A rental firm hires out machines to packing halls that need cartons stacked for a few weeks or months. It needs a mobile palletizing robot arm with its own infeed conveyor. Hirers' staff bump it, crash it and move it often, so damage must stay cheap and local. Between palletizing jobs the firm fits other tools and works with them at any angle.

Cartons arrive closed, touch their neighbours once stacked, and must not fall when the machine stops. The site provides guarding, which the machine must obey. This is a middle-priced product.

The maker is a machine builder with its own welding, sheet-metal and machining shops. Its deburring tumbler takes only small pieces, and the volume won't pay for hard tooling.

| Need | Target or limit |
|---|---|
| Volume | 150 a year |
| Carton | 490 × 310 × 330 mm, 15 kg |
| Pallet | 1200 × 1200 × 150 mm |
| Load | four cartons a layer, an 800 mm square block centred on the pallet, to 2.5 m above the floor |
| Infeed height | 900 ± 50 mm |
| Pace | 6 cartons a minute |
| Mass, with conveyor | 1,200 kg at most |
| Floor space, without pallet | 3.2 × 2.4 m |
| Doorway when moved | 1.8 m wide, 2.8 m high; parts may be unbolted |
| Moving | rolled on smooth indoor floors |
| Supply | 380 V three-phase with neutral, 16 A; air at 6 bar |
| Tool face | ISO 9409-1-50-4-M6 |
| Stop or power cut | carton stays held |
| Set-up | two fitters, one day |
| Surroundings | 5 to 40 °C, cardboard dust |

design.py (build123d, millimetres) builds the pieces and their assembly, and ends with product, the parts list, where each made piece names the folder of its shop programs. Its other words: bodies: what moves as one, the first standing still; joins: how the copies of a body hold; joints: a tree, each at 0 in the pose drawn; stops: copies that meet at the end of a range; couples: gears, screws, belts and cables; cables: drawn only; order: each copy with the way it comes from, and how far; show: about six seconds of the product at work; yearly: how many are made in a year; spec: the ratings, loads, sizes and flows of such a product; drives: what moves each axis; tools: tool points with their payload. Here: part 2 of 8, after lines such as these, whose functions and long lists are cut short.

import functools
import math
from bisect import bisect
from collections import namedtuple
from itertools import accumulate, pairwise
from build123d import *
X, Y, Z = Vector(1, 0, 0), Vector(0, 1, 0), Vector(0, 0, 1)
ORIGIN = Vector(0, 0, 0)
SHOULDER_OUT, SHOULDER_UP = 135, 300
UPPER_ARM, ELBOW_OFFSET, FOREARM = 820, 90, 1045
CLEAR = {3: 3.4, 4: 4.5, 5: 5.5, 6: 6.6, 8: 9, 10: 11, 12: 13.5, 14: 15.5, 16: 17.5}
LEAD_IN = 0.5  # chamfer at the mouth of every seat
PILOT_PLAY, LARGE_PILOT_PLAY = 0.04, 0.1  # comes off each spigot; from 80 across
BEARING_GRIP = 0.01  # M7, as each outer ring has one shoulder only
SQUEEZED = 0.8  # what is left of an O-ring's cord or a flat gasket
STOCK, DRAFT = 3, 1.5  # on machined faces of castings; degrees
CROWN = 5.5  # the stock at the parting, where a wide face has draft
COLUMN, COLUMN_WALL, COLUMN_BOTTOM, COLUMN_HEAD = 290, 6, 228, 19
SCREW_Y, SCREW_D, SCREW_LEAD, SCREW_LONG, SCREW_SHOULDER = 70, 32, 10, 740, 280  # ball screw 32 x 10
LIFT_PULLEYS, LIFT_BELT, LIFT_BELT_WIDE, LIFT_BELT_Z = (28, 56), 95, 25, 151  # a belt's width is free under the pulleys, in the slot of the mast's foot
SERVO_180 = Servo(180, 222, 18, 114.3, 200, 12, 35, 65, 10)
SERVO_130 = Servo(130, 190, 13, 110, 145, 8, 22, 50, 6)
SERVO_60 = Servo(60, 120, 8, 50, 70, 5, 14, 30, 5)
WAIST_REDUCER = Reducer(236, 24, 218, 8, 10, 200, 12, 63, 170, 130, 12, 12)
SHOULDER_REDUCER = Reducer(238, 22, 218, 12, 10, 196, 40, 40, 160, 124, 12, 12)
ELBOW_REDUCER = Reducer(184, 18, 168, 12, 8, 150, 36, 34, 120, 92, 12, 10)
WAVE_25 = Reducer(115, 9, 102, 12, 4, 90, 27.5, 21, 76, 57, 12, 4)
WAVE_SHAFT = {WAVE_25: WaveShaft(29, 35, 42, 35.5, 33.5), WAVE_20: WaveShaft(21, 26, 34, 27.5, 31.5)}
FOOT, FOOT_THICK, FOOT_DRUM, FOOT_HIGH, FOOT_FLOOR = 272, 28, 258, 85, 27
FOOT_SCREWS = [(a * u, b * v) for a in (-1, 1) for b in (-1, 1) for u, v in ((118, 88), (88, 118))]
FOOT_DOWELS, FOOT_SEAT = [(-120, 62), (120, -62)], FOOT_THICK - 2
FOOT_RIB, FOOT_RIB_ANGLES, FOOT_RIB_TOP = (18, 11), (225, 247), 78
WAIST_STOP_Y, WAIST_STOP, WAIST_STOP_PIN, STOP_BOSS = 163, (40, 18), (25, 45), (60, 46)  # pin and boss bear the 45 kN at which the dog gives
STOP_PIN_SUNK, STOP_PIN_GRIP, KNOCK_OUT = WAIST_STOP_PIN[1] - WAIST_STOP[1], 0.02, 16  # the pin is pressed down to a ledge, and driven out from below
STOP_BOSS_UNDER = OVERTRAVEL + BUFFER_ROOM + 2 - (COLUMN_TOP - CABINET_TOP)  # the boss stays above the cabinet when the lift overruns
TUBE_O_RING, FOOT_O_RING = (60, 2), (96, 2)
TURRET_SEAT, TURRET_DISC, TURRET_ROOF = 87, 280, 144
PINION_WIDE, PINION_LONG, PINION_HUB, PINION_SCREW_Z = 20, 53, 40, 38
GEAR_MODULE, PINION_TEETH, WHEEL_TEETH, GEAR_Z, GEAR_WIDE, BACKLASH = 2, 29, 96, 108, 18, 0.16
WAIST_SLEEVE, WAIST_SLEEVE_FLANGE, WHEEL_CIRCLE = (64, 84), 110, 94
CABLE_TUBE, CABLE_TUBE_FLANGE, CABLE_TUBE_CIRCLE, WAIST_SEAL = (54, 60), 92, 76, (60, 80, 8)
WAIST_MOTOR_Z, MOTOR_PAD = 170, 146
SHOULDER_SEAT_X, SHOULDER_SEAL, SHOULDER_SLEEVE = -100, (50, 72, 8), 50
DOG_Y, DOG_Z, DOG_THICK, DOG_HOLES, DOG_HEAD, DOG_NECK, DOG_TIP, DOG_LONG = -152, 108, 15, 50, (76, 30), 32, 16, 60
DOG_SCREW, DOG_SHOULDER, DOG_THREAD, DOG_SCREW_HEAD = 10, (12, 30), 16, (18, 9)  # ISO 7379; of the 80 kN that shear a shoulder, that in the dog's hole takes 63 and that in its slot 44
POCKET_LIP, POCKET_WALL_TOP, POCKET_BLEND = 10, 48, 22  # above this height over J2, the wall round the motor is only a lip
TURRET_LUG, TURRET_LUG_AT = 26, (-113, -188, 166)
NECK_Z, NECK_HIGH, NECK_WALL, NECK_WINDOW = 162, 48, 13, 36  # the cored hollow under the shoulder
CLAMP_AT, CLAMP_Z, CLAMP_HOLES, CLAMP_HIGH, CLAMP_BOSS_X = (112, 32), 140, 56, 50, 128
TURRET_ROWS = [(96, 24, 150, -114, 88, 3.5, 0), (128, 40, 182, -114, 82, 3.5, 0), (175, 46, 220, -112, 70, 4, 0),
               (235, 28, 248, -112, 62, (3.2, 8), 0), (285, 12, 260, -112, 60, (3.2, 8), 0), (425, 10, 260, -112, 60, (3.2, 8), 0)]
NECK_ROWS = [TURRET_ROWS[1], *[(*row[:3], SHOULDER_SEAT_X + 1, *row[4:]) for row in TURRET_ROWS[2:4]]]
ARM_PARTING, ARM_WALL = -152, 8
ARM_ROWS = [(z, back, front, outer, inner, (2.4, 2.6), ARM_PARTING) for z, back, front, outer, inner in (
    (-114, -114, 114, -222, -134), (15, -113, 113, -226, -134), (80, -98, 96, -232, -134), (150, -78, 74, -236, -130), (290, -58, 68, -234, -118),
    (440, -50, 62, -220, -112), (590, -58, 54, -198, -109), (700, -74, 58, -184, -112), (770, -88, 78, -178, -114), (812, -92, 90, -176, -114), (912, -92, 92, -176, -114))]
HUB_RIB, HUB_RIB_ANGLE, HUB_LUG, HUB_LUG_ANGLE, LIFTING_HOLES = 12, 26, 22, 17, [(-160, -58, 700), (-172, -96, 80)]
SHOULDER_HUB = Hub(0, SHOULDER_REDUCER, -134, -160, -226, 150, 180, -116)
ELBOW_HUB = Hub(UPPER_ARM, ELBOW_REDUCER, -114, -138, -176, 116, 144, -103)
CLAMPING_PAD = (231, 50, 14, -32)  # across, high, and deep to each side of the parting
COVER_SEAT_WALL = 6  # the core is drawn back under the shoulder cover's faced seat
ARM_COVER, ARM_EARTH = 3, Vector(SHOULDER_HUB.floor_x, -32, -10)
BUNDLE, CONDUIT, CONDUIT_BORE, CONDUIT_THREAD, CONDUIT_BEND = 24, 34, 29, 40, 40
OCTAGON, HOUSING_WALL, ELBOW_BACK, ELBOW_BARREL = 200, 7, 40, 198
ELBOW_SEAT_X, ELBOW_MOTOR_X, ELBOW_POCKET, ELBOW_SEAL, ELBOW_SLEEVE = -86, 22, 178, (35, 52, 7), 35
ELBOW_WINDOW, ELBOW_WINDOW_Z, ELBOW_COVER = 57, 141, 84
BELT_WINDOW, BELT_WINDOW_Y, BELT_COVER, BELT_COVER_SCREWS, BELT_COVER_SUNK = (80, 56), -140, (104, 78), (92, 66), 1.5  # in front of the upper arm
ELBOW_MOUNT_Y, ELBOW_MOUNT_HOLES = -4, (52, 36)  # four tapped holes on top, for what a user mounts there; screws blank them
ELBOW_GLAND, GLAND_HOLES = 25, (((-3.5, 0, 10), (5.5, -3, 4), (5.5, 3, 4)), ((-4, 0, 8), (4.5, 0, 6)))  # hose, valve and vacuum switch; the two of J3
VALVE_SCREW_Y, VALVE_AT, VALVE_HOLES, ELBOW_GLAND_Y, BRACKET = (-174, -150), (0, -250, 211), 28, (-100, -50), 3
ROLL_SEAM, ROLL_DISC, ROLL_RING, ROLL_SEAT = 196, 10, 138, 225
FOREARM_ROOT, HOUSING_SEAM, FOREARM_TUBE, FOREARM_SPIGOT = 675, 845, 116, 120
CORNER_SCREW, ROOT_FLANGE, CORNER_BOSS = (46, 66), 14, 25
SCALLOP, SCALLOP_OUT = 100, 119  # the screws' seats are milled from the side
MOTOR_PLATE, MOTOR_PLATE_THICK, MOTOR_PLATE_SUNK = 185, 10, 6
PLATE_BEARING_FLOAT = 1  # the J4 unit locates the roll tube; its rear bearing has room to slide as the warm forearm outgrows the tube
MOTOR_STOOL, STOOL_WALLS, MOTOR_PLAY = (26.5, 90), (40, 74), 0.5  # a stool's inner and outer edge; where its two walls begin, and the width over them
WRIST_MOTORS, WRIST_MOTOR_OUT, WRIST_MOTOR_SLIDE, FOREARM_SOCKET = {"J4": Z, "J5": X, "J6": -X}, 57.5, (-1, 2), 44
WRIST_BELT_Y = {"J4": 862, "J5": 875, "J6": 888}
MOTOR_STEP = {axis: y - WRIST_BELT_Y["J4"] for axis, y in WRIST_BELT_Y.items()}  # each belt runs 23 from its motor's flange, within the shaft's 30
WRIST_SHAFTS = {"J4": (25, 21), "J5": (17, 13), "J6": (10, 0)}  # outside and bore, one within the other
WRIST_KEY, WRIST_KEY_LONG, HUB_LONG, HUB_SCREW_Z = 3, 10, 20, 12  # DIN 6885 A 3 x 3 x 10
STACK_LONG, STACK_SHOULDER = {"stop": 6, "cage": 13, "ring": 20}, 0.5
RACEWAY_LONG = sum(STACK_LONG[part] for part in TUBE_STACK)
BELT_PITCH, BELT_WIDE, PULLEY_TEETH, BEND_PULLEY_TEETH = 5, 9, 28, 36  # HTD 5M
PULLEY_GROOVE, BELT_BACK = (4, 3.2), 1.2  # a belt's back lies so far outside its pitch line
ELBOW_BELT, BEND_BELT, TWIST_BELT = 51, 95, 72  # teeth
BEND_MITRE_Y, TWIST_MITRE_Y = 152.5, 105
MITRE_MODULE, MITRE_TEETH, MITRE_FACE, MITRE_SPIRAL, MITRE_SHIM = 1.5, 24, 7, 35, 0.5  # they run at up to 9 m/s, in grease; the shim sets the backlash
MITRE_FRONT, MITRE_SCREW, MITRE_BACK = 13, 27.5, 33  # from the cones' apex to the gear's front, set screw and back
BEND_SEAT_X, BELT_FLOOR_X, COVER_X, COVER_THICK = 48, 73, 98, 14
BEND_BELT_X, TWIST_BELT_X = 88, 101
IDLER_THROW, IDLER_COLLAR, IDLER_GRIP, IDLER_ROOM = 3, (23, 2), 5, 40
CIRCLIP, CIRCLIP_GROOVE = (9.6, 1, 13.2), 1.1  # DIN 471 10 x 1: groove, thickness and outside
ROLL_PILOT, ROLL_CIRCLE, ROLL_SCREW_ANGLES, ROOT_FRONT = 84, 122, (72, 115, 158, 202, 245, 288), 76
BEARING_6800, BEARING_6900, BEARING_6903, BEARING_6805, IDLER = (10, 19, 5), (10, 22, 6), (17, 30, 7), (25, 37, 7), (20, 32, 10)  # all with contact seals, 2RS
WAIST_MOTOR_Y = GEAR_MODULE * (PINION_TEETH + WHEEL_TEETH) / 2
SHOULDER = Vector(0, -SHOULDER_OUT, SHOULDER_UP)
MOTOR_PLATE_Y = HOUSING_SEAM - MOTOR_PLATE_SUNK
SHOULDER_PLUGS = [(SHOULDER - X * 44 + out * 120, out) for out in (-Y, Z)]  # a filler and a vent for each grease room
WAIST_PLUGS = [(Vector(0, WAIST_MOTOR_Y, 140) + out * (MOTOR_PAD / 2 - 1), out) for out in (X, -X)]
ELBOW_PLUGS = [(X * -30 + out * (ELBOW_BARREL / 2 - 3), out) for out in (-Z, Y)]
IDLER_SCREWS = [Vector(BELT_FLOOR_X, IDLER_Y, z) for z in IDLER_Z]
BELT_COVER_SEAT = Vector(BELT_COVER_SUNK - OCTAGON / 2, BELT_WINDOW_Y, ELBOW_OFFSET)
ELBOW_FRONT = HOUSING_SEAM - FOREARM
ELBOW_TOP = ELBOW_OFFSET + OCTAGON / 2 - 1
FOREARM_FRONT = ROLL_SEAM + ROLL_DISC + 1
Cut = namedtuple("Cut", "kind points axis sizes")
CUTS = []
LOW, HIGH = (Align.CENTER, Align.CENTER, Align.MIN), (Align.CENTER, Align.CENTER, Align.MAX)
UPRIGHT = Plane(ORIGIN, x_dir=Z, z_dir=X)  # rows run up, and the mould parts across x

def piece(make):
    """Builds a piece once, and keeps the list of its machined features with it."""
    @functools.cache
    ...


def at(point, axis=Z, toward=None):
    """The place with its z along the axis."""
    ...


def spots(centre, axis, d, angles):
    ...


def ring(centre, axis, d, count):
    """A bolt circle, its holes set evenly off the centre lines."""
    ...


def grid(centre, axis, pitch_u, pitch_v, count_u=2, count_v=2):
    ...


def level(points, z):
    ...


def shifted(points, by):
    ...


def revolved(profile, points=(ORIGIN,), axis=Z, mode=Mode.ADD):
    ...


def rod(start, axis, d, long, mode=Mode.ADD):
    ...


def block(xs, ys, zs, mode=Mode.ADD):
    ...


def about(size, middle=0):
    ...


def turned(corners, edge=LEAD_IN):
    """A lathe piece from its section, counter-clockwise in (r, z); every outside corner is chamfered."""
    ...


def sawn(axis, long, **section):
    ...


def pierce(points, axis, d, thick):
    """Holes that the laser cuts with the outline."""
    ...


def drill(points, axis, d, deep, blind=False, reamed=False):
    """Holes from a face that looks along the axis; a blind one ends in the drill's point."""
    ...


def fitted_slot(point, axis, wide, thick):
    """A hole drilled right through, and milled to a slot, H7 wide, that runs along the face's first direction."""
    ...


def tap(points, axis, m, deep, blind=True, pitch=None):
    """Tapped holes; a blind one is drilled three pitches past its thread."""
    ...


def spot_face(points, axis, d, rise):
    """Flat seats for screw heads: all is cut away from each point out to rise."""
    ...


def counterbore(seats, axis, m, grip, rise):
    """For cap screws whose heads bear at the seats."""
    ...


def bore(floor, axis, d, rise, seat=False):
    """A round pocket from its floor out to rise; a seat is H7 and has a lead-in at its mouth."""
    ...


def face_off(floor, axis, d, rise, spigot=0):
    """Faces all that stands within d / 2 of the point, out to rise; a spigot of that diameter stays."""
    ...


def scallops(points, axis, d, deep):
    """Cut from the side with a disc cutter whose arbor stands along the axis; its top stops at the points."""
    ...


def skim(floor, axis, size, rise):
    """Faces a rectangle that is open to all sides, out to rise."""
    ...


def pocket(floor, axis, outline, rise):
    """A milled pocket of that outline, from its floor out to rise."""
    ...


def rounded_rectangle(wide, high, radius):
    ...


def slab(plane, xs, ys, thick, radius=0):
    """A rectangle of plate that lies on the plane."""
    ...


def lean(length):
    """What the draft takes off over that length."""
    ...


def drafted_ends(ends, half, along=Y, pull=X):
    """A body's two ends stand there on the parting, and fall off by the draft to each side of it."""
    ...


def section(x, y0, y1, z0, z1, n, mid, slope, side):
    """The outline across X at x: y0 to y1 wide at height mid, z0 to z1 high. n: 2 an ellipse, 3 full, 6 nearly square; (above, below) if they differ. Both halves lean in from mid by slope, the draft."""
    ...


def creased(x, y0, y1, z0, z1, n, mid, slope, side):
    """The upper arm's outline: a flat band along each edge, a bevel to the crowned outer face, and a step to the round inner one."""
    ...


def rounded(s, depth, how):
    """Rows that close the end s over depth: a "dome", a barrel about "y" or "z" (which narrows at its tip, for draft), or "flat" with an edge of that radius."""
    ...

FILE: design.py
def even(rows):
    """Rows at even steps, on curves that pass through the given ones and never overshoot them: a loft through uneven sections bulges."""
    flat = [(*r[:5], *(r[5] if isinstance(r[5], tuple) else (r[5], r[5])), r[6]) for r in rows]
    steps = [math.hypot(b[0] - a[0], max(abs(v - u) for u, v in zip(a[1:5], b[1:5]))) for a, b in zip(flat, flat[1:])]
    rates = [[(v - u) / h for u, v in zip(a, b)] for a, b, h in zip(flat, flat[1:], steps)]
    slopes = [rates[0], *([2 * p * q / (p + q) if p * q > 0 else 0 for p, q in zip(a, b)] for a, b in zip(rates, rates[1:])), rates[-1]]
    out, count = [], min(max(round(sum(steps) / 15), 20), 40)
    for i in range(count):
        s, k = i * sum(steps) / (count - 1), 0
        while k < len(steps) - 1 and s > steps[k]:
            s, k = s - steps[k], k + 1
        t, h = s / steps[k], steps[k]
        r = [(1 + 2 * t) * (1 - t) ** 2 * a + t * (1 - t) ** 2 * h * p + t * t * (3 - 2 * t) * b + t * t * (t - 1) * h * q for a, b, p, q in zip(flat[k], flat[k + 1], slopes[k], slopes[k + 1])]
        out.append((*r[:5], (r[5], r[6]), r[7]))
    return out


def laid(rows, wall, start, end, past):
    rows = [(*r[:5], r[5] if len(r) > 5 else 2.5, r[6] if len(r) > 6 else (r[3] + r[4]) / 2) for r in rows]
    if wall:
        slope = lambda k, i: (rows[min(k + 1, len(rows) - 1)][i] - rows[max(k - 1, 0)][i]) / (rows[min(k + 1, len(rows) - 1)][0] - rows[max(k - 1, 0)][0])
        rows = [(r[0], *(r[i] + wall * math.hypot(1, slope(k, i)) * (1 if i % 2 else -1) for i in range(1, 5)), *r[5:]) for k, r in enumerate(rows)]
    for way, how in ((1, start), (-1, end)):
        first, rest = (rows[0], rows[1:]) if way > 0 else (rows[-1], rows[-2::-1])
        first = (first[0] + way * (wall if how else -past * bool(wall)), *first[1:])
        rows = ((rounded(first, way * max(how[0] - wall, 1), how[1]) if how else [first]) + rest)[::way]
    return even(rows)


def body(rows, wall=0.0, start=None, end=None, side=0, past=1.0, draft=1.5, at=Plane.XY, outline=section):
    """A smooth solid along X through rows (x, y0, y1, z0, z1, n, mid); n and mid may be left off; mid = z0 (a flat bottom) is for solid bodies with square or dome ends only.
    start, end: (depth, "dome", "y", "z" or "flat") closes that end inside the first or last x, round or with an edge radius, and the next row lies further in than depth; None cuts it square and leaves it open.
    With wall: the room inside, which runs past an open end. side: 1 or -1 gives only what lies above or below mid; a room then reaches 1 past it, so that a half shell is the one less the other. at: where X, Y and Z lie."""
    rows = [(*r[:6], r[6] - side * bool(wall)) for r in laid(rows, wall, start, end, past)]
    near = [(rows[max(k - 1, 0)], rows[min(k + 1, len(rows) - 1)]) for k in range(len(rows))]
    steep = [min(math.hypot(1, max(abs(b[1] - a[1]), abs(b[2] - a[2])) / (b[0] - a[0])), 4) for a, b in near]
    return Solid.make_loft([at * outline(*r, math.tan(math.radians(draft)) * s, side) for r, s in zip(rows, steep)])


# ======== Belts: the sizes that place the wrist's shafts


def pitch_radius(teeth):
    return teeth * BELT_PITCH / (2 * math.pi)


Drive = namedtuple("Drive", "teeth wheels")  # wheels clockwise, as (x, y, pitch radius); the radius of an idler on the belt's back counts minus


def belt_stretches(wheels):
    """For each wheel: the heading on which the belt arrives, the length that lies on it, and the straight run to the next."""
    runs = []
    for (x1, y1, r1), (x2, y2, r2) in zip(wheels, wheels[1:] + wheels[:1]):
        apart = math.hypot(x2 - x1, y2 - y1)
        runs.append((math.atan2(y2 - y1, x2 - x1) - math.asin((r1 - r2) / apart), math.sqrt(apart ** 2 - (r1 - r2) ** 2)))
    return [(come, math.copysign(1, r) * (come - go) % math.tau * abs(r), long) for (_, _, r), (come, _), (go, long) in zip(wheels, runs[-1:] + runs[:-1], runs)]


def belt_point(wheels, s, out):
    """The point s along the belt from where it meets the first wheel, and out beyond its pitch line."""
    for (x, y, r), (come, wrap, straight) in zip(wheels, belt_stretches(wheels)):
        if s < wrap + straight + 1e-6:
            heading = come - min(s, wrap) / r
            ahead = Vector(math.cos(heading), math.sin(heading))
            return Vector(x, y) + Z.cross(ahead) * (r + out) + ahead * max(s - wrap, 0)
        s -= wrap + straight


def tightened(teeth, wheels_at, slack, taut):
    """The drive at the setting, between those two, at which a belt of so many teeth is tight."""
    for _ in range(40):
        setting = (slack + taut) / 2
        long = sum(wrap + straight for _, wrap, straight in belt_stretches(wheels_at(setting)))
        slack, taut = (setting, taut) if long < teeth * BELT_PITCH else (slack, setting)
    return Drive(teeth, wheels_at(setting))


def sliding_drive(first, second, teeth):
    """Tightened by sliding the motor."""
    return tightened(teeth, lambda span: ((0, 0, pitch_radius(first)), (span, 0, pitch_radius(second))), 50, 200)


def idled_drive(first, second, teeth, span, screw):
    """Tightened by turning the idler's bush about its screw, onto the back of the upper or the lower run."""
    def wheels_at(turn):
        idler = (screw.Y + IDLER_THROW * math.cos(turn), screw.Z - math.copysign(IDLER_THROW, screw.Z) * math.sin(turn), -IDLER[1] / 2 - BELT_BACK)
        near, far = (0, 0, pitch_radius(first)), (span, 0, pitch_radius(second))
        return (near, idler, far) if screw.Z > 0 else (near, far, idler)
    return tightened(teeth, wheels_at, -math.pi / 2, math.pi / 2)


def groove_angles(drive):
    """Where a groove of each pulley lies, in degrees from the line that joins them."""
    teeth = sorted((belt_point(drive.wheels, (k + 0.5) * BELT_PITCH, 0) for k in range(drive.teeth)), key=lambda tooth: tooth.X)
    return [math.degrees(math.atan2(tooth.Y, tooth.X - x) % (BELT_PITCH / r)) for tooth, (x, _, r) in ((teeth[0], min(drive.wheels)), (teeth[-1], max(drive.wheels)))]


BEND_DRIVE = idled_drive(BEND_PULLEY_TEETH, PULLEY_TEETH, BEND_BELT, BEND_MITRE_Y, IDLER_SCREWS[0])
TWIST_DRIVE = idled_drive(PULLEY_TEETH, PULLEY_TEETH, TWIST_BELT, TWIST_MITRE_Y, IDLER_SCREWS[1])
ELBOW_DRIVE = sliding_drive(PULLEY_TEETH, PULLEY_TEETH, ELBOW_BELT)
LIFT_DRIVE = sliding_drive(*LIFT_PULLEYS, LIFT_BELT)
LIFT_MOTOR_Y = SCREW_Y - round(LIFT_DRIVE.wheels[1][0], 2)
MITRE_NOSE = MITRE_MODULE * (MITRE_TEETH / 2 + 1.5 / math.sqrt(2)) * (1 - MITRE_FACE * math.sqrt(2) / (MITRE_MODULE * MITRE_TEETH))  # from the apex to the hub's front face
SLEEVE_Y, CIRCLIP_Y = ROOT_FRONT + 1 + BEARING_6800[2] + MITRE_SHIM, TWIST_MITRE_Y + MITRE_BACK
CROSS_SHAFT_Y = {"J5": BEND_MITRE_Y, "J6": TWIST_MITRE_Y}
IDLER_CENTRES = [Vector(BELT_FLOOR_X, y, z) for drive in (BEND_DRIVE, TWIST_DRIVE) for y, z, r in drive.wheels if r < 0]
KEY_WAY = Vector(BEND_BELT_X, BEND_MITRE_Y, -52)
SHAFT_ENDS = {"J4": (ROLL_SEAT + WAVE_SHAFT[WAVE_25].long + 3, WRIST_BELT_Y["J4"] + 6),
              "J5": (BEND_MITRE_Y + MITRE_FRONT, WRIST_BELT_Y["J5"] + 6),
              "J6": (ROOT_FRONT + 1, WRIST_BELT_Y["J6"] + 6)}
SHAFT_KEYS = {"J4": (ROLL_SEAT + WAVE_SHAFT[WAVE_25].long + HUB_SCREW_Z, WRIST_BELT_Y["J4"]), "J5": (BEND_MITRE_Y + MITRE_SCREW, WRIST_BELT_Y["J5"]), "J6": (TWIST_MITRE_Y + MITRE_SCREW, WRIST_BELT_Y["J6"])}
CROSS_SHAFT_ENDS, THROUGH_SHAFT_ENDS = (MITRE_FRONT, TWIST_BELT_X + 6), (-MITRE_BACK - 7, TWIST_BELT_X + 6)


def pulley_teeth(teeth, groove, wide):
    """The grooves of an HTD 5M pulley, about z = 0."""
    tip = pitch_radius(teeth) - 0.57
    with BuildSketch() as grooves:
        with PolarLocations(tip + 1.4, teeth, start_angle=groove):
            SlotCenterToCenter(*PULLEY_GROOVE)
    extrude(grooves.sketch, wide / 2, both=True, mode=Mode.SUBTRACT)
    return grooves.sketch


def gear_outline(teeth, module):
    """An involute spur gear of 20 degrees with a tooth on +x."""
    pitch, pressure = module * teeth / 2, math.radians(20)
    base, root, tip = pitch * math.cos(pressure), pitch - 1.25 * module, pitch + module
    involute = lambda r: math.tan(a := math.acos(min(base / r, 1))) - a
    half = lambda r: math.pi / (2 * teeth) - BACKLASH / (4 * pitch) + involute(pitch) - involute(r)
    radii = [root + (tip - root) * k / 5 for k in range(6)]
    point = lambda r, a: Vector(r * math.cos(a), r * math.sin(a))
    edges = []
    for k in range(teeth):
        middle, following = 2 * math.pi * k / teeth, 2 * math.pi * (k + 1) / teeth
        up, down = [point(r, middle - half(r)) for r in radii], [point(r, middle + half(r)) for r in radii[::-1]]
        edges += [Edge.make_spline(up), Edge.make_line(up[-1], down[0]), Edge.make_spline(down), Edge.make_line(down[-1], point(root, following - half(root)))]
    return Face(Wire(edges))


def keyway_top(shaft, key):
    return shaft / 2 + 0.4 * key + 0.2


def keyway(shaft, key, zs):
    """DIN 6885 keyway in a hub, toward +x."""
    block((0, keyway_top(shaft, key)), about(key), zs, Mode.SUBTRACT)


def key_floor(shaft):
    """How far from the axis a wrist key sits: 1.8 deep in a solid shaft, as DIN 6885 has it, and 1.2 in a tube's wall."""
    return shaft / 2 - (1.8 if shaft == WRIST_SHAFTS["J6"][0] else 1.2)


def keyseat(centre, axis, along, shaft):
    """In a shaft that runs along through the centre; the seat opens toward the axis."""
    floor, rise = Vector(centre) + axis * key_floor(shaft), shaft / 2 - key_floor(shaft)
    with BuildSketch(Plane(at(floor, axis, along))) as outline:
        SlotOverall(WRIST_KEY_LONG, WRIST_KEY)
    extrude(outline.sketch, rise, mode=Mode.SUBTRACT)
    CUTS.append(Cut("keyseat", [floor], axis, {"face": outline.sketch.face(), "rise": rise, "wide": WRIST_KEY}))


def servo_holes(servo, face, axis):
    return ring(face, axis, servo.circle, 4)


def connector_screws(d, centre=ORIGIN, axis=Z):
    return grid(centre, axis, d - 2, d - 2)


def reducer_seat(reducer, face, axis, room=1.5):
    """The bore and the tapped ring that take a reducer's case."""
    bore(Vector(face) - axis * (reducer.deep + room), axis, reducer.body, reducer.deep + room, seat=True)
    tap(ring(face, axis, reducer.circle, reducer.count), axis, reducer.screw, 2 * reducer.screw + 1)


def servo_seat(servo, face, axis, seal=None):
    """The pilot and the tapped holes that take a servo, and the lip seal behind them."""
    face = Vector(face)
    bore(face - axis * 4, axis, servo.pilot, 4, seat=True)
    tap(servo_holes(servo, face, axis), axis, servo.screw, 1.5 * servo.screw + 2)
    if seal:
        bore(face - axis * (4 + seal[2]), axis, seal[1], seal[2], seat=True)


def o_ring_recess(face, axis, o_ring, room):
    """A flat face squeezes the ring in it."""
    inside, cord = o_ring
    bore(face - axis * (SQUEEZED * cord), axis, inside + 2 * cord + room, SQUEEZED * cord)


def sealed_seat(face, axis, o_ring, deep):
    """A spigot's seat, with the recess for the O-ring round its mouth."""
    o_ring_recess(face, axis, o_ring, 1)
    bore(face - axis * deep, axis, o_ring[0], deep - SQUEEZED * o_ring[1], seat=True)


# ======== Arm foot, turret and J1


@functools.cache
def arm_foot_skin():
    with BuildPart() as skin:
        with BuildSketch(Plane.XY.offset(-STOCK)):
            Rectangle(FOOT, FOOT)
            with Locations((0, WAIST_STOP_Y - 20)):
                SlotCenterToCenter(40, STOP_BOSS[0] + 8, rotation=90)
            fillet(vertices().filter_by(lambda v: abs(v.X) > 15 and abs(v.Y) < FOOT / 2 + 1), 8)
        extrude(amount=FOOT_THICK + STOCK, taper=DRAFT)
        top, drum = FOOT_HIGH + STOCK, FOOT_DRUM / 2
        revolved([(0, FOOT_THICK), (drum + 1, FOOT_THICK), (drum + 1 - lean(top - FOOT_THICK), top), (0, top)])
        fillet([edge for edge in edges().filter_by(GeomType.CIRCLE) if edge.radius > drum and edge.center().Z < FOOT_THICK + 1], 3)
        with BuildSketch(Plane.XY.offset(FOOT_THICK - 1)):  # the stop pin's boss
            with Locations((0, WAIST_STOP_Y - 20)):
                SlotCenterToCenter(40, STOP_BOSS[0], rotation=90)
        extrude(amount=STOP_BOSS[1] + STOCK - FOOT_THICK + 1, taper=DRAFT)
        for angle in FOOT_RIB_ANGLES:
            with BuildSketch(Plane.XY.offset(FOOT_THICK - 1)):
                with PolarLocations(drum, 1, angle):
                    RectangleRounded(*FOOT_RIB, 3)
            extrude(amount=FOOT_RIB_TOP - FOOT_THICK + 1, taper=DRAFT)
        room = WAIST_REDUCER.flange / 2 + 2
        revolved([(0, FOOT_FLOOR + STOCK), (room - 4, FOOT_FLOOR + STOCK), (room, FOOT_FLOOR + STOCK + 4), (room + lean(top - FOOT_FLOOR), top), (0, top)], mode=Mode.SUBTRACT)
    return skin.part


@piece
def make_arm_foot():
    r, carrier = WAIST_REDUCER, TURRET_SEAT - WAIST_REDUCER.out_z
    with BuildPart() as foot:
        add(arm_foot_skin())
        skim((0, 30, 0), -Z, (FOOT + 10, FOOT + 72), STOCK)
        skim((0, COLUMN / 2 + 26, STOP_BOSS_UNDER), -Z, (STOP_BOSS[0] + 30, 60), STOP_BOSS_UNDER)
        bore((0, 0, 8), -Z, CABLE_TUBE_FLANGE + 2, 8)
        o_ring_recess(Z * 8, -Z, TUBE_O_RING, 1.6)
        bore((0, 0, FOOT_FLOOR + STOCK + 0.5), -Z, CABLE_TUBE[1], FOOT_FLOOR + STOCK - 7.5 - SQUEEZED * TUBE_O_RING[1], seat=True)
        tap(ring((0, 0, 8), -Z, CABLE_TUBE_CIRCLE, 4), -Z, 5, 9)
        counterbore(ring((0, 0, 13), -Z, r.out_circle, r.out_count), -Z, r.out_screw, FOOT_FLOOR + STOCK - 13, 13)
        drill(level(FOOT_DOWELS, 0), -Z, 10, 14, blind=True, reamed=True)
        face_off((0, 0, FOOT_HIGH), Z, FOOT_DRUM + 6, STOCK)
        bore((0, 0, FOOT_FLOOR), Z, r.body + 8, STOCK)
        bore((0, 0, carrier), Z, r.out, FOOT_FLOOR - carrier, seat=True)
        o_ring_recess(Z * carrier, Z, FOOT_O_RING, 0.4)
        counterbore(level(FOOT_SCREWS, FOOT_SEAT), Z, 14, FOOT_SEAT, FOOT_THICK - FOOT_SEAT)
        pocket((0, WAIST_STOP_Y + 5, STOP_BOSS[1]), Z, rounded_rectangle(STOP_BOSS[0] + 16, STOP_BOSS[0] + 4, 6), STOCK)
        bore((0, WAIST_STOP_Y, STOP_BOSS[1] - STOP_PIN_SUNK), Z, WAIST_STOP_PIN[0] - STOP_PIN_GRIP, STOP_PIN_SUNK, seat=True)
        drill([(0, WAIST_STOP_Y, STOP_BOSS[1] - STOP_PIN_SUNK)], Z, KNOCK_OUT, STOP_BOSS[1] - STOP_PIN_SUNK - STOP_BOSS_UNDER)
        tap([(0, -FOOT / 2, FOOT_THICK / 2)], -Y, 8, 12)
    return foot.part


def motor_pocket_outline(grow):
    """The lobed pocket round the shoulder motor's flange."""
    return rounded_rectangle(SERVO_180.frame + 8 + 2 * grow, SERVO_180.frame + 8 + 2 * grow, 24 + grow)


@functools.cache
def turret_skin():
    disc, barrel = TURRET_DISC / 2, SHOULDER_REDUCER.flange / 2 + 4
    with BuildPart() as skin:
        add(body(TURRET_ROWS, start=(24, "z"), end=(125, "z"), at=UPRIGHT))
        revolved([(0, TURRET_SEAT - 10), (disc, TURRET_SEAT - 10), (disc, 116), (disc - 26, TURRET_ROOF - 3), (0, TURRET_ROOF + 1)])
        drafted_ends((TURRET_SEAT - CROWN, 2 * SHOULDER_UP), TURRET_DISC, Z, X)
        loft([at(SHOULDER + X * x, X) * motor_pocket_outline(grow) for x, grow in ((-30, -3), (0, 9), (56, 7.5))], ruled=True)  # the lobes round the motor
        revolved([(0, -10), (barrel - 14, -10), (barrel + 1, 0), (barrel + 1 - lean(103), -SHOULDER_SEAT_X + STOCK), (0, -SHOULDER_SEAT_X + STOCK)], [SHOULDER], -X)
        with BuildSketch(Plane.YZ):  # the waist motor's pad
            with Locations((WAIST_MOTOR_Y, (WAIST_MOTOR_Z + STOCK + 95) / 2 + 1)):
                RectangleRounded(MOTOR_PAD + 2, WAIST_MOTOR_Z + STOCK - 93, 8)
        extrude(amount=MOTOR_PAD / 2, both=True, taper=DRAFT)
        with BuildSketch(Plane.YZ):  # the bosses of the two cable clamps
            with Locations((CLAMP_AT[1], CLAMP_Z + STOCK - 20)):
                RectangleRounded(CLAMP_HOLES + 28, 42, 6)
        extrude(amount=CLAMP_BOSS_X, both=True, taper=1.1)
        with BuildSketch(Plane.YZ):  # the dog's boss
            with Locations((DOG_Y - STOCK + 20, DOG_Z)):
                RectangleRounded(42, 36, 5)
        extrude(amount=DOG_HOLES / 2 + 14, both=True, taper=DRAFT)
        with BuildSketch(Plane.YZ.offset(-10)):  # the lug under the shoulder
            with Locations(TURRET_LUG_AT[1:]):
                RectangleRounded(TURRET_LUG, TURRET_LUG, 6)
        extrude(amount=TURRET_LUG_AT[0] + 10, taper=DRAFT)
        with BuildSketch(Plane.XZ.offset(SHOULDER_OUT)) as step:  # bares the motor's upper screws
            low, far = SHOULDER_UP + POCKET_WALL_TOP, SERVO_180.frame
            Polygon((POCKET_LIP, low), (POCKET_LIP + far, low - lean(far)), (POCKET_LIP + far, low + far), (POCKET_LIP, low + far), align=None)
            fillet(vertices().sort_by_distance((POCKET_LIP, low))[0], POCKET_BLEND)
        extrude(step.sketch, far, both=True, mode=Mode.SUBTRACT)
    return skin.part


@functools.cache
def turret_cores():
    """The gear room, the reducer's room with the motor's pocket, and the hollow under the shoulder."""
    r = SHOULDER_REDUCER
    with BuildPart() as gears:
        room = WAIST_REDUCER.body / 2 - STOCK
        revolved([(0, 50), (room - 6, 52), (room, 56), (room, GEAR_Z + GEAR_WIDE - 3), (room - 4, GEAR_Z + GEAR_WIDE + 1), (0, GEAR_Z + GEAR_WIDE + 1)])
    with BuildPart() as shoulder:
        inner = -SHOULDER_SEAT_X - r.deep - 1.5 + STOCK
        revolved([(0, -5), (24, -5), (24, 24), (66, 24), (74, 32), (98, 32), (102, 36), (102, inner - 8), (r.body / 2 - STOCK, inner), (r.body / 2 - STOCK, 104), (r.body / 2 - STOCK - 1, 135), (0, 135)], [SHOULDER], -X)
        loft([at(SHOULDER + X * x, X) * motor_pocket_outline(grow) for x, grow in ((STOCK, 0), (95, 2))])
    with BuildPart() as neck:
        add(body(NECK_ROWS, NECK_WALL, at=UPRIGHT))
        with BuildSketch(Plane.YZ):
            with Locations((-SHOULDER_OUT, NECK_Z)):
                Rectangle(TURRET_DISC, NECK_HIGH)
        extrude(amount=TURRET_DISC / 2, both=True, taper=DRAFT, mode=Mode.INTERSECT)
        core_print((0, -100, NECK_Z + 4), Y, NECK_WINDOW, 95)
    return gears.part, shoulder.part, neck.part


@piece
def make_turret():
    seat = SHOULDER + X * SHOULDER_SEAT_X
    roof = GEAR_Z + GEAR_WIDE + 4
    with BuildPart() as turret:
        add(turret_skin())
        add(turret_cores(), mode=Mode.SUBTRACT)
        # From below: the waist reducer, the gear room and the cable tube's seal
        face_off((0, 0, TURRET_SEAT), -Z, TURRET_DISC + 6, 8)
        reducer_seat(WAIST_REDUCER, (0, 0, TURRET_SEAT), -Z, roof - TURRET_SEAT - WAIST_REDUCER.deep)
        bore((0, 0, roof + WAIST_SEAL[2]), -Z, WAIST_SEAL[1], WAIST_SEAL[2], seat=True)
        bore((0, 0, TURRET_ROOF + 6), -Z, CABLE_TUBE[1] + 6, TURRET_ROOF + 6 - roof - WAIST_SEAL[2])
        # From above: the waist motor and the cable clamps
        skim((0, WAIST_MOTOR_Y, WAIST_MOTOR_Z), Z, (MOTOR_PAD + 4, MOTOR_PAD + 4), 6)
        servo_seat(SERVO_130, (0, WAIST_MOTOR_Y, WAIST_MOTOR_Z), Z)
        bore((0, WAIST_MOTOR_Y, GEAR_Z - 4), Z, GEAR_MODULE * (PINION_TEETH + 2) + 6, WAIST_MOTOR_Z - GEAR_Z)
        for side in (-1, 1):
            clamp = Vector(side * CLAMP_AT[0], CLAMP_AT[1], CLAMP_Z)
            pocket(clamp, Z, rounded_rectangle(24, CLAMP_HOLES + 18, 6), 6)
            tap(grid(clamp, Z, 0, CLAMP_HOLES, 1, 2), Z, 6, 12)
        # From the arm's side: the shoulder reducer
        face_off(seat, -X, SHOULDER_REDUCER.flange + 14, 14)
        reducer_seat(SHOULDER_REDUCER, seat, -X)
        # From the motor's side
        pocket(SHOULDER, X, motor_pocket_outline(-1), STOCK)
        servo_seat(SERVO_180, SHOULDER, X, SHOULDER_SEAL)
        bore(SHOULDER - X * 25, X, SHOULDER_SLEEVE + 8, 25 - 4 - SHOULDER_SEAL[2])
        tap(grid((CLAMP_BOSS_X, CLAMP_AT[1], CLAMP_Z - 7), X, 24, 0, 2, 1), X, 6, 10)
        # From the front: the dog
        pocket((0, DOG_Y, DOG_Z), -Y, rounded_rectangle(DOG_HEAD[0] + 8, DOG_HEAD[1] + 6, 6), 24)
        dog_screws, fitted = grid((0, DOG_Y, DOG_Z), -Y, DOG_HOLES, 0, 2, 1), DOG_SHOULDER[1] - DOG_THICK + 1
        drill(dog_screws, -Y, DOG_SHOULDER[0], fitted, blind=True, reamed=True)
        tap(shifted(dog_screws, Y * fitted), -Y, DOG_SCREW, DOG_THREAD + 2)
        grease_ways(SHOULDER_PLUGS, 10)
        grease_ways(WAIST_PLUGS, 30)
    return turret.part


def grease_ways(plugs, deep):
    for seat, axis in plugs:
        spot_face([seat], axis, 16, 8)
        tap([seat], axis, 10, 10, pitch=1)
        drill([seat], axis, 7, deep + 12)


@piece
def make_cable_tube():
    inside, outside = CABLE_TUBE[0] / 2, CABLE_TUBE[1] / 2 - PILOT_PLAY / 2
    with BuildPart() as tube:
        turned([(inside, 2), (CABLE_TUBE_FLANGE / 2, 2), (CABLE_TUBE_FLANGE / 2, 8), (outside, 8), (outside, TURRET_ROOF + 4), (inside, TURRET_ROOF + 4)], 1)
        drill(ring((0, 0, 2), -Z, CABLE_TUBE_CIRCLE, 4), -Z, CLEAR[5], 6)
    return tube.part


@piece
def make_centre_gear():
    tip, pilot = GEAR_MODULE * (WHEEL_TEETH + 2) / 2, WAIST_SLEEVE_FLANGE / 2
    with BuildPart() as gear:
        turned([(WAIST_SLEEVE[0] / 2 + 1, 3), (pilot, 3), (pilot, 0), (tip, 0), (tip, GEAR_WIDE), (WAIST_SLEEVE[0] / 2 + 1, GEAR_WIDE)])
        extrude(gear_outline(WHEEL_TEETH, GEAR_MODULE), GEAR_WIDE, dir=Z, mode=Mode.INTERSECT)
        counterbore(ring((0, 0, GEAR_WIDE - 7), Z, WHEEL_CIRCLE, 8), Z, 6, GEAR_WIDE - 10, 7)
    return gear.part


@piece
def make_pinion():
    tip, shaft = GEAR_MODULE * (PINION_TEETH + 2) / 2, SERVO_130.shaft / 2
    with BuildPart() as pinion:
        turned([(shaft, 0), (tip, 0), (tip, PINION_WIDE), (PINION_HUB / 2, PINION_WIDE), (PINION_HUB / 2, PINION_LONG), (shaft, PINION_LONG)])
        extrude(gear_outline(PINION_TEETH, GEAR_MODULE), PINION_LONG, dir=Z, mode=Mode.INTERSECT)
        keyway(SERVO_130.shaft, SERVO_130.key, (0, PINION_LONG))
        tap([(-PINION_HUB / 2, 0, PINION_SCREW_Z)], -X, 6, PINION_HUB / 2 - shaft + 1, blind=False)
    return pinion.part


@piece
def make_stop_dog():
    half, high = DOG_HEAD[0] / 2, DOG_HEAD[1] / 2
    with BuildPart() as dog:
        with BuildSketch():
            Polygon(*both_halves([(DOG_TIP / 2, -DOG_LONG), (DOG_NECK / 2, -high), (half, -high), (half, high)]), align=None)
            fillet(vertices(), 5)
        extrude(amount=DOG_THICK)
        round_fit, slotted_fit = grid((0, 0, DOG_THICK), Z, DOG_HOLES, 0, 2, 1)
        drill([round_fit], Z, DOG_SHOULDER[0], DOG_THICK, reamed=True)
        fitted_slot(slotted_fit, Z, DOG_SHOULDER[0], DOG_THICK)
    return dog.part


# ======== Upper arm


def hub_rib(hub):
    """The angle of its middle, and its radius."""
    return math.copysign(90, UPPER_ARM / 2 - hub.z), hub.reducer.flange / 2 + 4 + HUB_LUG / 2


def hub_lugs(hub, x):
    middle, rim = hub_rib(hub)
    return spots((x, 0, hub.z), X, 2 * rim, (middle - HUB_LUG_ANGLE, middle + HUB_LUG_ANGLE))


def cover_boss(hub):
    """For the cover's screw that lies over the hollow."""
    return Vector(hub.cover_x, 0, hub.z + math.copysign(hub.cover / 2 - 7, UPPER_ARM / 2 - hub.z))

@functools.cache
def upper_arm_skin():
    with BuildPart() as skin:
        add(body(ARM_ROWS, start=(114, "z"), end=(92, "z"), at=UPRIGHT, outline=creased))
        for hub in (SHOULDER_HUB, ELBOW_HUB):
            inner, outer, pad = hub.face_x + STOCK - ARM_PARTING, ARM_PARTING - hub.cover_x + STOCK, hub.reducer.out / 2 + 14
            revolved([(0, -2), (pad + 2, -2), (pad, inner), (0, inner)], [(ARM_PARTING, 0, hub.z)], X)
            revolved([(0, 1), (hub.cover / 2 + 12, 1), (hub.cover / 2 + 1, outer), (0, outer)], [(ARM_PARTING, 0, hub.z)], -X)
            middle, rim = hub_rib(hub)
            with BuildSketch(Plane(at((ARM_PARTING, 0, hub.z), X))):  # a rib with two lugs round the reducer's flange
                SlotArc(Edge.make_circle(rim, start_angle=middle - HUB_RIB_ANGLE, end_angle=middle + HUB_RIB_ANGLE), HUB_RIB)
            extrude(amount=hub.lug_x - ARM_PARTING - 4, taper=DRAFT)
            high = hub.lug_x - ARM_PARTING
            revolved([(0, 1), (HUB_LUG / 2, 1), (HUB_LUG / 2 - lean(high), high), (0, high)], hub_lugs(hub, ARM_PARTING), X)
        for deep in CLAMPING_PAD[2:]:  # a pad at each side, for the vise
            with BuildSketch(Plane.YZ.offset(ARM_PARTING)):
                RectangleRounded(*CLAMPING_PAD[:2], 3)
            extrude(amount=deep, taper=1.1)
    return skin.part


@functools.cache
def upper_arm_core():
    """The hollow between the hubs, with a print through each window."""
    with BuildPart() as core:
        add(body([(15, *ARM_ROWS[2][1:3], *ARM_ROWS[1][3:]), *ARM_ROWS[2:-2], (812, *ARM_ROWS[-3][1:3], *ARM_ROWS[-2][3:])], ARM_WALL, start=(40, "dome"), end=(36, "dome"), at=UPRIGHT))
        for hub in (SHOULDER_HUB, ELBOW_HUB):
            rod((hub.floor_x - STOCK, 0, hub.z), X, hub.reducer.out + 20, 60, Mode.SUBTRACT)
            revolved([(0, 0), (9, 0), (11, 24), (0, 24)], [cover_boss(hub) + X * 14], -X, Mode.SUBTRACT)
        seat = SHOULDER_HUB.cover / 2 + COVER_SEAT_WALL
        revolved([(0, 0), (seat, 0), (seat + 40, 10), (0, 10)], [X * (SHOULDER_HUB.cover_x + COVER_SEAT_WALL)], -X, Mode.SUBTRACT)
        for hub in (SHOULDER_HUB, ELBOW_HUB):
            deep, window = hub.floor_x - STOCK - hub.cover_x, hub.window / 2
            revolved([(0, -62), (15, -62), (17, 0), (window, 0), (window, deep + STOCK + 1), (window - 2, deep + 40), (0, deep + 40)], [(hub.floor_x - STOCK, 0, hub.z)], -X)
    return core.part


@piece
def make_upper_arm():
    with BuildPart() as arm:
        add(upper_arm_skin())
        add(upper_arm_core(), mode=Mode.SUBTRACT)
        for hub, output in ((SHOULDER_HUB, SHOULDER_SEAT_X - SHOULDER_REDUCER.out_z), (ELBOW_HUB, ELBOW_SEAT_X - ELBOW_REDUCER.out_z)):
            r, cover = hub.reducer, Vector(hub.cover_x, 0, hub.z)
            bore((hub.face_x, 0, hub.z), X, r.flange + 6, STOCK + 4)
            bore((output, 0, hub.z), X, r.out, hub.face_x - output, seat=True)
            bore(cover, -X, hub.cover + 6, STOCK + 6)
            tap(ring(cover, -X, hub.cover - 14, 6), -X, 5, 8)
            counterbore(ring((hub.floor_x, 0, hub.z), -X, r.out_circle, r.out_count), -X, r.out_screw, output - hub.floor_x, STOCK)
        bore(X * SHOULDER_HUB.floor_x, -X, 96, STOCK)
        tap([ARM_EARTH], -X, 6, 11)
        tap(shifted(LIFTING_HOLES, Y * -3), -Y, 12, 2 * ARM_WALL + 3, blind=False)
    return arm.part


def round_cover(d, screws):
    with BuildPart() as cover:
        Cylinder(d / 2, ARM_COVER, align=LOW)
        pierce([Z * ARM_COVER], Z, CONDUIT_THREAD + 0.5, ARM_COVER)
        pierce(ring(Z * ARM_COVER, Z, d - 14, screws), Z, CLEAR[5], ARM_COVER)
    return cover.part


@piece
def make_shoulder_cover():
    return round_cover(SHOULDER_HUB.cover, 6)


@piece
def make_elbow_cover():
    return round_cover(ELBOW_HUB.cover, 6)


@piece
def make_rear_cover():
    return round_cover(ELBOW_COVER, 4)


@piece
def make_belt_cover():
    """Over the window at which the motor belts are checked. To set or change them, the forearm comes off at its four long screws and its plug."""
    with BuildPart() as cover:
        slab(Plane.XY, about(BELT_COVER[0]), about(BELT_COVER[1]), ARM_COVER, 6)
        pierce(grid(Z * ARM_COVER, Z, *BELT_COVER_SCREWS), Z, CLEAR[5], ARM_COVER)
    return cover.part


# ======== Elbow, motor housing and forearm


def octagon(flats, y, z=0):
    """Across the forearm; its top and bottom rise to the parting by the draft."""
    a, b = flats / 2, flats / 2 * math.tan(math.pi / 8)
    half = [(0, a + lean(b)), (b, a), (a, b), (a, -b), (b, -a), (0, -a - lean(b))]
    with BuildSketch(Plane.XZ.offset(-y)) as outline:
        with Locations((0, z)):
            Polygon(*half, *[(-u, v) for u, v in half[-2:0:-1]], align=None)
        fillet(vertices().filter_by(lambda v: abs(v.X) > 1), 6)
    return outline.sketch


def corner_screws(y, long, z=0):
    """One of the two screws at each corner of the octagon: the long ones pass right through the motor housing."""
    u, v = CORNER_SCREW if long else CORNER_SCREW[::-1]
    return [Vector(a * u, y, z + b * v) for a in (-1, 1) for b in (-1, 1)]


def corner_bosses(ys, z=0, kinds=(True, False)):
    """What a core gives up for the corner screws: a rib from each to the wall."""
    for screw in [screw for long in kinds for screw in corner_screws(ys[0], long)]:
        with BuildSketch(Plane(screw + Z * z, x_dir=(math.copysign(1, screw.X), 0, math.copysign(1, screw.Z)), z_dir=Y)) as rib:
            SlotCenterPoint((15, 0), (30, 0), 16.5)
        extrude(rib.sketch, ys[1] - ys[0], mode=Mode.SUBTRACT)


def core_print(start, axis, d, long):
    """A round print that lies in the parting; its end is coned for draft."""
    revolved([(0, 0), (d / 2, 0), (d / 2, long), (0, long + d / 8)], [start], axis)


@functools.cache
def elbow_skin():
    barrel = ELBOW_BARREL / 2
    with BuildPart() as skin:
        extrude(octagon(OCTAGON, ELBOW_FRONT - 10, ELBOW_OFFSET), ELBOW_BACK - ELBOW_FRONT + 20, dir=Y)
        drafted_ends((ELBOW_FRONT - CROWN, ELBOW_BACK + STOCK), OCTAGON)
        revolved([(0, ELBOW_SEAT_X - STOCK), (barrel - 2.4, ELBOW_SEAT_X - STOCK), (barrel, 0), (barrel - 7, ELBOW_MOTOR_X + STOCK), (0, ELBOW_MOTOR_X + STOCK)], axis=X)
        revolved([(0, 0), (ELBOW_POCKET / 2, 0), (ELBOW_POCKET / 2 + 2.4, 90), (0, 90)], [X * (ELBOW_MOTOR_X + STOCK)], X, Mode.SUBTRACT)
    return skin.part


@functools.cache
def elbow_cores():
    """The room for belts and cables, and the reducer's room."""
    r, inner = ELBOW_REDUCER, -ELBOW_SEAT_X - ELBOW_REDUCER.deep - 1.5 + STOCK
    with BuildPart() as room:
        extrude(octagon(OCTAGON - 2 * HOUSING_WALL, ELBOW_FRONT - 10, ELBOW_OFFSET), ELBOW_BACK - ELBOW_FRONT + 10, dir=Y)
        drafted_ends((ELBOW_FRONT - CROWN - 1, ELBOW_BACK - 12), OCTAGON)
        rod(X * -OCTAGON, X, ELBOW_BARREL + 4, 2 * OCTAGON, Mode.SUBTRACT)
        corner_bosses((ELBOW_FRONT - 10, ELBOW_FRONT + CORNER_BOSS + 5), ELBOW_OFFSET, [True])
        core_print((0, ELBOW_FRONT + 10, ELBOW_OFFSET), -Y, 130, 60)
        core_print((0, ELBOW_BACK - 20, ELBOW_WINDOW_Z), Y, ELBOW_WINDOW, 60)
    with BuildPart() as reducer:
        wall = 20 - ELBOW_MOTOR_X
        revolved([(0, -55), (16, -55), (18, wall), (56, wall), (60, wall + 4), (78, wall + 4), (82, wall + 8), (82, inner - 6), (r.body / 2 - STOCK, inner + 3), (r.body / 2 - STOCK, 101), (r.body / 2 - STOCK - 1, 130), (0, 130)], axis=-X)
    return room.part, reducer.part


def mount_screws():
    return grid((0, ELBOW_MOUNT_Y, ELBOW_TOP), Z, *ELBOW_MOUNT_HOLES)


@piece
def make_elbow_housing():
    front, back, seat = Vector(0, ELBOW_FRONT, ELBOW_OFFSET), Vector(0, ELBOW_BACK, ELBOW_WINDOW_Z), X * ELBOW_SEAT_X
    with BuildPart() as elbow:
        add(elbow_skin())
        add(elbow_cores(), mode=Mode.SUBTRACT)
        face_off(front, -Y, OCTAGON + 24, CROWN)
        bore(front + Y * (MOTOR_PLATE_THICK - MOTOR_PLATE_SUNK), -Y, MOTOR_PLATE, MOTOR_PLATE_THICK - MOTOR_PLATE_SUNK, seat=True)
        tap(corner_screws(ELBOW_FRONT + MOTOR_PLATE_THICK - MOTOR_PLATE_SUNK, True, ELBOW_OFFSET), -Y, 8, 18)
        bore(seat, -X, ELBOW_REDUCER.flange + 4, OCTAGON / 2 + ELBOW_SEAT_X + 1)
        reducer_seat(ELBOW_REDUCER, seat, -X)
        bore(X * ELBOW_MOTOR_X, X, ELBOW_POCKET - 2, STOCK)
        servo_seat(SERVO_130, X * ELBOW_MOTOR_X, X, ELBOW_SEAL)
        bore(X * (ELBOW_MOTOR_X - 21), X, ELBOW_SLEEVE + 7, 21 - 4 - ELBOW_SEAL[2])
        bore(back, Y, ELBOW_COVER + 2, STOCK)
        tap(spots(back, Y, ELBOW_COVER - 14, range(0, 360, 90)), Y, 5, 14, blind=False)
        pocket((0, sum(VALVE_SCREW_Y) / 2, ELBOW_TOP), Z, rounded_rectangle(52, 60, 6), 3)
        tap([(0, y, ELBOW_TOP) for y in VALVE_SCREW_Y], Z, 5, HOUSING_WALL, blind=False)
        spot_face([(0, y, ELBOW_TOP) for y in ELBOW_GLAND_Y], Z, ELBOW_GLAND + 10, 3)
        tap([(0, y, ELBOW_TOP) for y in ELBOW_GLAND_Y], Z, ELBOW_GLAND, HOUSING_WALL, blind=False, pitch=1.5)
        spot_face(mount_screws(), Z, 14, 3)
        tap(mount_screws(), Z, 6, HOUSING_WALL + 1, blind=False)
        grease_ways(ELBOW_PLUGS, 8)
        pocket(BELT_COVER_SEAT, -X, rounded_rectangle(BELT_COVER[0] + 2, BELT_COVER[1] + 2, 7), BELT_COVER_SUNK)
        pocket(BELT_COVER_SEAT + X * HOUSING_WALL, -X, rounded_rectangle(*BELT_WINDOW, 12), HOUSING_WALL)
        tap(grid(BELT_COVER_SEAT, -X, *BELT_COVER_SCREWS), -X, 5, HOUSING_WALL - BELT_COVER_SUNK, blind=False)
    return elbow.part


@functools.cache
def motor_housing_skin():
    with BuildPart() as skin:
        extrude(octagon(OCTAGON, FOREARM_ROOT - 10), HOUSING_SEAM - FOREARM_ROOT + 20, dir=Y)
        drafted_ends((FOREARM_ROOT - CROWN, HOUSING_SEAM + CROWN), OCTAGON)
    return skin.part


@functools.cache
def motor_housing_core():
    wall = FOREARM_ROOT + 10
    with BuildPart() as core:
        extrude(octagon(OCTAGON - 2 * HOUSING_WALL, wall - 5), HOUSING_SEAM + 15 - wall, dir=Y)
        drafted_ends((wall - 2, HOUSING_SEAM + CROWN + 1), OCTAGON)
        corner_bosses((FOREARM_ROOT, FOREARM_ROOT + CORNER_BOSS))
        corner_bosses((HOUSING_SEAM - CORNER_BOSS, HOUSING_SEAM + 10))
        core_print(Y * (wall + 1), -Y, FOREARM_SPIGOT - 2 * STOCK, 55)
        core_print(Y * (HOUSING_SEAM - 10), Y, 130, 55)
    return core.part


@piece
def make_motor_housing():
    with BuildPart() as housing:
        add(motor_housing_skin())
        add(motor_housing_core(), mode=Mode.SUBTRACT)
        face_off(Y * FOREARM_ROOT, -Y, OCTAGON + 24, CROWN)
        bore(Y * (FOREARM_ROOT + 10.5), -Y, FOREARM_SPIGOT, 10.5, seat=True)
        tap(corner_screws(FOREARM_ROOT, False), -Y, 8, CORNER_BOSS, blind=False)
        drill(corner_screws(FOREARM_ROOT, True), -Y, CLEAR[8], CORNER_BOSS)
        face_off(Y * HOUSING_SEAM, Y, OCTAGON + 24, CROWN)
        bore(Y * MOTOR_PLATE_Y, Y, MOTOR_PLATE, MOTOR_PLATE_SUNK, seat=True)
        tap(corner_screws(MOTOR_PLATE_Y, False), Y, 6, CORNER_BOSS - MOTOR_PLATE_SUNK, blind=False)
        drill(corner_screws(MOTOR_PLATE_Y, True), Y, CLEAR[8], CORNER_BOSS - MOTOR_PLATE_SUNK)
    return housing.part


@functools.cache
def forearm_skin():
    bell, tube, flange = ROLL_RING / 2, FOREARM_TUBE / 2, FOREARM_ROOT - ROOT_FLANGE - 2
    with BuildPart() as skin:
        with BuildSketch(Plane.XY):
            with BuildLine():
                Polyline((tube, 320), (tube + 2, 300), (bell, 276), (bell, FOREARM_FRONT - 10), (0, FOREARM_FRONT - 10), (0, flange), (OCTAGON / 2 - 4, flange))
                Spline((OCTAGON / 2 - 4, flange), (tube + 12, 630), (tube, 585), tangents=[(-0.8, -0.6), (0, -1)])
                Line((tube, 585), (tube, 320))
            make_face()
        revolve(axis=Axis.Y)
        extrude(octagon(OCTAGON, flange), ROOT_FLANGE + 2 + 4 + CROWN + 1, dir=Y)
        drafted_ends((FOREARM_FRONT - CROWN, FOREARM_ROOT + 4 + CROWN), OCTAGON)
        for side in (-1, 1):  # a rib along each side, which dies into the tube
            loft([at((side * (tube - 6), y, 0), Y) * rounded_rectangle(2 * high, wide, 3) for y, high, wide in ((284, 15, 15), (440, 5, 11))])
    return skin.part


@functools.cache
def forearm_core():
    seat, room = WAVE_25.body / 2 - STOCK, FOREARM_TUBE / 2 - HOUSING_WALL
    with BuildPart() as core:
        revolved([(0, FOREARM_FRONT - 60), (seat, FOREARM_FRONT - 50), (seat, ROLL_SEAT + 22), (room + 4, ROLL_SEAT + 36), (room + 4, 280), (room, 315), (room, 600), (room + 3, 640),
                  (room + 1, 660), (room + 1, FOREARM_ROOT + 55), (0, FOREARM_ROOT + 67)], axis=Y)
    return core.part


@piece
def make_forearm():
    with BuildPart() as forearm:
        add(forearm_skin())
        add(forearm_core(), mode=Mode.SUBTRACT)
        face_off(Y * FOREARM_FRONT, -Y, ROLL_RING + 6, CROWN)
        bore(Y * ROLL_SEAT, -Y, WAVE_25.flange + 2, ROLL_SEAT - FOREARM_FRONT)
        reducer_seat(WAVE_25, Y * ROLL_SEAT, -Y)
        seats = corner_screws(FOREARM_ROOT - ROOT_FLANGE, True) + corner_screws(FOREARM_ROOT - ROOT_FLANGE, False)
        face_off(Y * (FOREARM_ROOT + 4), Y, OCTAGON + 24, CROWN)
        face_off(Y * FOREARM_ROOT, Y, OCTAGON + 24, 4, spigot=FOREARM_SPIGOT - LARGE_PILOT_PLAY)
        drill(shifted(seats, Y * ROOT_FLANGE), Y, CLEAR[8], ROOT_FLANGE + 1)
        scallops(ring(Y * (FOREARM_ROOT - ROOT_FLANGE), Y, 2 * SCALLOP_OUT, 4), Y, SCALLOP, 36)
    return forearm.part


def wrist_motor_face(axis):
    return Y * (MOTOR_PLATE_Y + MOTOR_STEP[axis]) + WRIST_MOTORS[axis] * WRIST_MOTOR_OUT


def stool_outline(side):
    """The seat of the motor on that side of the plate, with the two walls that carry it."""
    (inner, outer), (start, wide) = MOTOR_STOOL, STOOL_WALLS
    with BuildSketch() as outline:
        for x, width in ((inner, SERVO_60.frame - 1), (start, wide)):
            with Locations((side * (x + outer) / 2, 0)):
                Rectangle(outer - x, width)
        fillet(vertices().filter_by(lambda v: abs(v.X) < start + 1 and abs(v.Y) < SERVO_60.frame / 2), 6)
    return outline.sketch


@piece
def make_motor_plate():
    """About its own z, which lies along the forearm; the motors of J5 and J6 reach through it to stools at their belts' planes. Each slides outward in its slots to tighten its belt."""
    rim, seat, top = (MOTOR_PLATE - LARGE_PILOT_PLAY) / 2, (BEARING_6805[1] - BEARING_GRIP) / 2, MOTOR_PLATE_THICK
    high, room, floor = top + MOTOR_STEP["J6"], SERVO_60.frame + 2 * MOTOR_PLAY, top - BEARING_6805[2] - PLATE_BEARING_FLOAT
    flat = lambda points: [Vector(p.X, -p.Z, top) for p in points]
    with BuildPart() as plate:
        turned([(16, 0), (rim, 0), (rim, high), (seat + 6, high), (seat + 6, top), (seat, top), (seat, floor), (16, floor)])
        with BuildSketch(mode=Mode.PRIVATE) as field:
            Circle(rim + 18)
            add([stool_outline(1), stool_outline(-1)], mode=Mode.SUBTRACT)
        pocket(Z * top, Z, field.sketch, high - top)
        skim((sum(MOTOR_STOOL) / 2, 0, top + MOTOR_STEP["J5"]), Z, (MOTOR_STOOL[1] - MOTOR_STOOL[0] + 4, STOOL_WALLS[1] + 4), high - top - MOTOR_STEP["J5"])
        for axis, step in MOTOR_STEP.items():
            out, up = Vector(WRIST_MOTORS[axis].X, -WRIST_MOTORS[axis].Z), Z if step else -Z
            if step:
                pocket(out * (WRIST_MOTOR_OUT + WRIST_MOTOR_SLIDE[0] + 10) + Z * step, -Z, rounded_rectangle(room + 20, room, 7.5), step)
            motor = out * (WRIST_MOTOR_OUT + sum(WRIST_MOTOR_SLIDE) / 2) + Z * (step + top / 2)
            for wide, centres in ((SERVO_60.pilot + 0.2, [motor]), (CLEAR[SERVO_60.screw], servo_holes(SERVO_60, motor, Z))):
                with BuildSketch(mode=Mode.PRIVATE) as outline:
                    with Locations(*level(shifted(centres, -motor), 0)):
                        SlotCenterToCenter(WRIST_MOTOR_SLIDE[1] - WRIST_MOTOR_SLIDE[0], wide, rotation=math.degrees(math.atan2(out.Y, out.X)))
                pocket(motor - up * (top / 2 + 0.4), up, outline.sketch, top + 0.4)
        bore((0, WRIST_MOTOR_OUT, 0), Z, FOREARM_SOCKET, top)
        tap(connector_screws(FOREARM_SOCKET, (0, WRIST_MOTOR_OUT, top)), Z, 4, top, blind=False)
        drill(flat(corner_screws(0, True)), Z, CLEAR[8], top)
        counterbore(shifted(flat(corner_screws(0, False)), Z * -6.5), Z, 6, top - 6.5, 6.5)
    return plate.part


# ======== The wrist's shafts


def ground_shaft(axis, ends, keys, d, hollow=0):
    """Ground to h6, about its middle, with a lead-in at each end and the keys' seats underneath. A tube is hardened through to 60 HRC, and its ends are ground inside to G6, as the needle cages' raceways."""
    long, r = ends[1] - ends[0], d / 2
    sawn(axis, long, d=d, wall=((d - hollow) / 2 + STACK_SHOULDER) * bool(hollow))
    for way in (axis, -axis):
        if hollow:
            rod(way * (long / 2), -way, hollow, RACEWAY_LONG, Mode.SUBTRACT)
        revolved([(r - LEAD_IN, 0), (r + 1, -LEAD_IN - 1), (r + 1, 0)], [way * (long / 2)], way, Mode.SUBTRACT)
    for place in keys:
        keyseat(axis * (place - sum(ends) / 2), -Z, axis, d)


@piece
def make_roll_tube():
    with BuildPart() as tube:
        ground_shaft(Y, SHAFT_ENDS["J4"], SHAFT_KEYS["J4"], *WRIST_SHAFTS["J4"])
    return tube.part


@piece
def make_bend_tube():
    with BuildPart() as tube:
        ground_shaft(Y, SHAFT_ENDS["J5"], SHAFT_KEYS["J5"], *WRIST_SHAFTS["J5"])
    return tube.part


@piece
def make_twist_shaft():
    front, back = SHAFT_ENDS["J6"]
    with BuildPart() as shaft:
        ground_shaft(Y, (front, back), SHAFT_KEYS["J6"], *WRIST_SHAFTS["J6"])
        tap([Y * ((front - back) / 2)], -Y, 5, 11)
        revolved([(CIRCLIP[0] / 2, 0), (CIRCLIP[0], 0), (CIRCLIP[0], CIRCLIP_GROOVE), (CIRCLIP[0] / 2, CIRCLIP_GROOVE)], [Y * (CIRCLIP_Y + CIRCLIP[1] - CIRCLIP_GROOVE - (front + back) / 2)], Y, Mode.SUBTRACT)
    return shaft.part


@piece
def make_cross_shaft():
    with BuildPart() as shaft:
        ground_shaft(X, CROSS_SHAFT_ENDS, (MITRE_SCREW, BEND_BELT_X, TWIST_BELT_X), WRIST_SHAFTS["J6"][0])
    return shaft.part


@piece
def make_through_shaft():
    with BuildPart() as shaft:
        ground_shaft(X, THROUGH_SHAFT_ENDS, (-MITRE_SCREW, TWIST_BELT_X), WRIST_SHAFTS["J6"][0])
    return shaft.part


def tube_spacer(inner, outer, kind):
    """It slides in the outer tube, and clears the shaft within."""
    shaft, room = WRIST_SHAFTS[inner][0], WRIST_SHAFTS[outer][1]
    with BuildPart() as spacer:
        sawn(Z, STACK_LONG[kind], d=room - LARGE_PILOT_PLAY, wall=(room - LARGE_PILOT_PLAY - shaft - 1) / 2)
    return spacer.part


@piece
def make_roll_tube_ring():
    return tube_spacer("J5", "J4", "ring")


@piece
def make_roll_tube_stop():
    return tube_spacer("J5", "J4", "stop")


@piece
def make_bend_tube_ring():
    return tube_spacer("J6", "J5", "ring")


@piece
def make_bend_tube_stop():
    return tube_spacer("J6", "J5", "stop")


ROLL_KEYWAY = key_floor(WRIST_SHAFTS["J4"][0]) + WRIST_KEY + 0.2


@piece
def make_roll_hub():
    wave, tube = WAVE_SHAFT[WAVE_25], WRIST_SHAFTS["J4"][0] / 2 + 0.01
    with BuildPart() as hub:
        turned([(11, 0), (wave.end / 2, 0), (wave.end / 2, -2), (24, -2), (24, HUB_LONG), (tube, HUB_LONG), (tube, 3), (11, 3)], 0.3)
        drill(ring(Z * HUB_LONG, Z, wave.circle, 6), Z, CLEAR[3], HUB_LONG)
        tap([(24, 0, HUB_SCREW_Z)], X, 5, 24 - tube + 1, blind=False)
        block((0, ROLL_KEYWAY), about(WRIST_KEY), (0, HUB_LONG), Mode.SUBTRACT)
    return hub.part
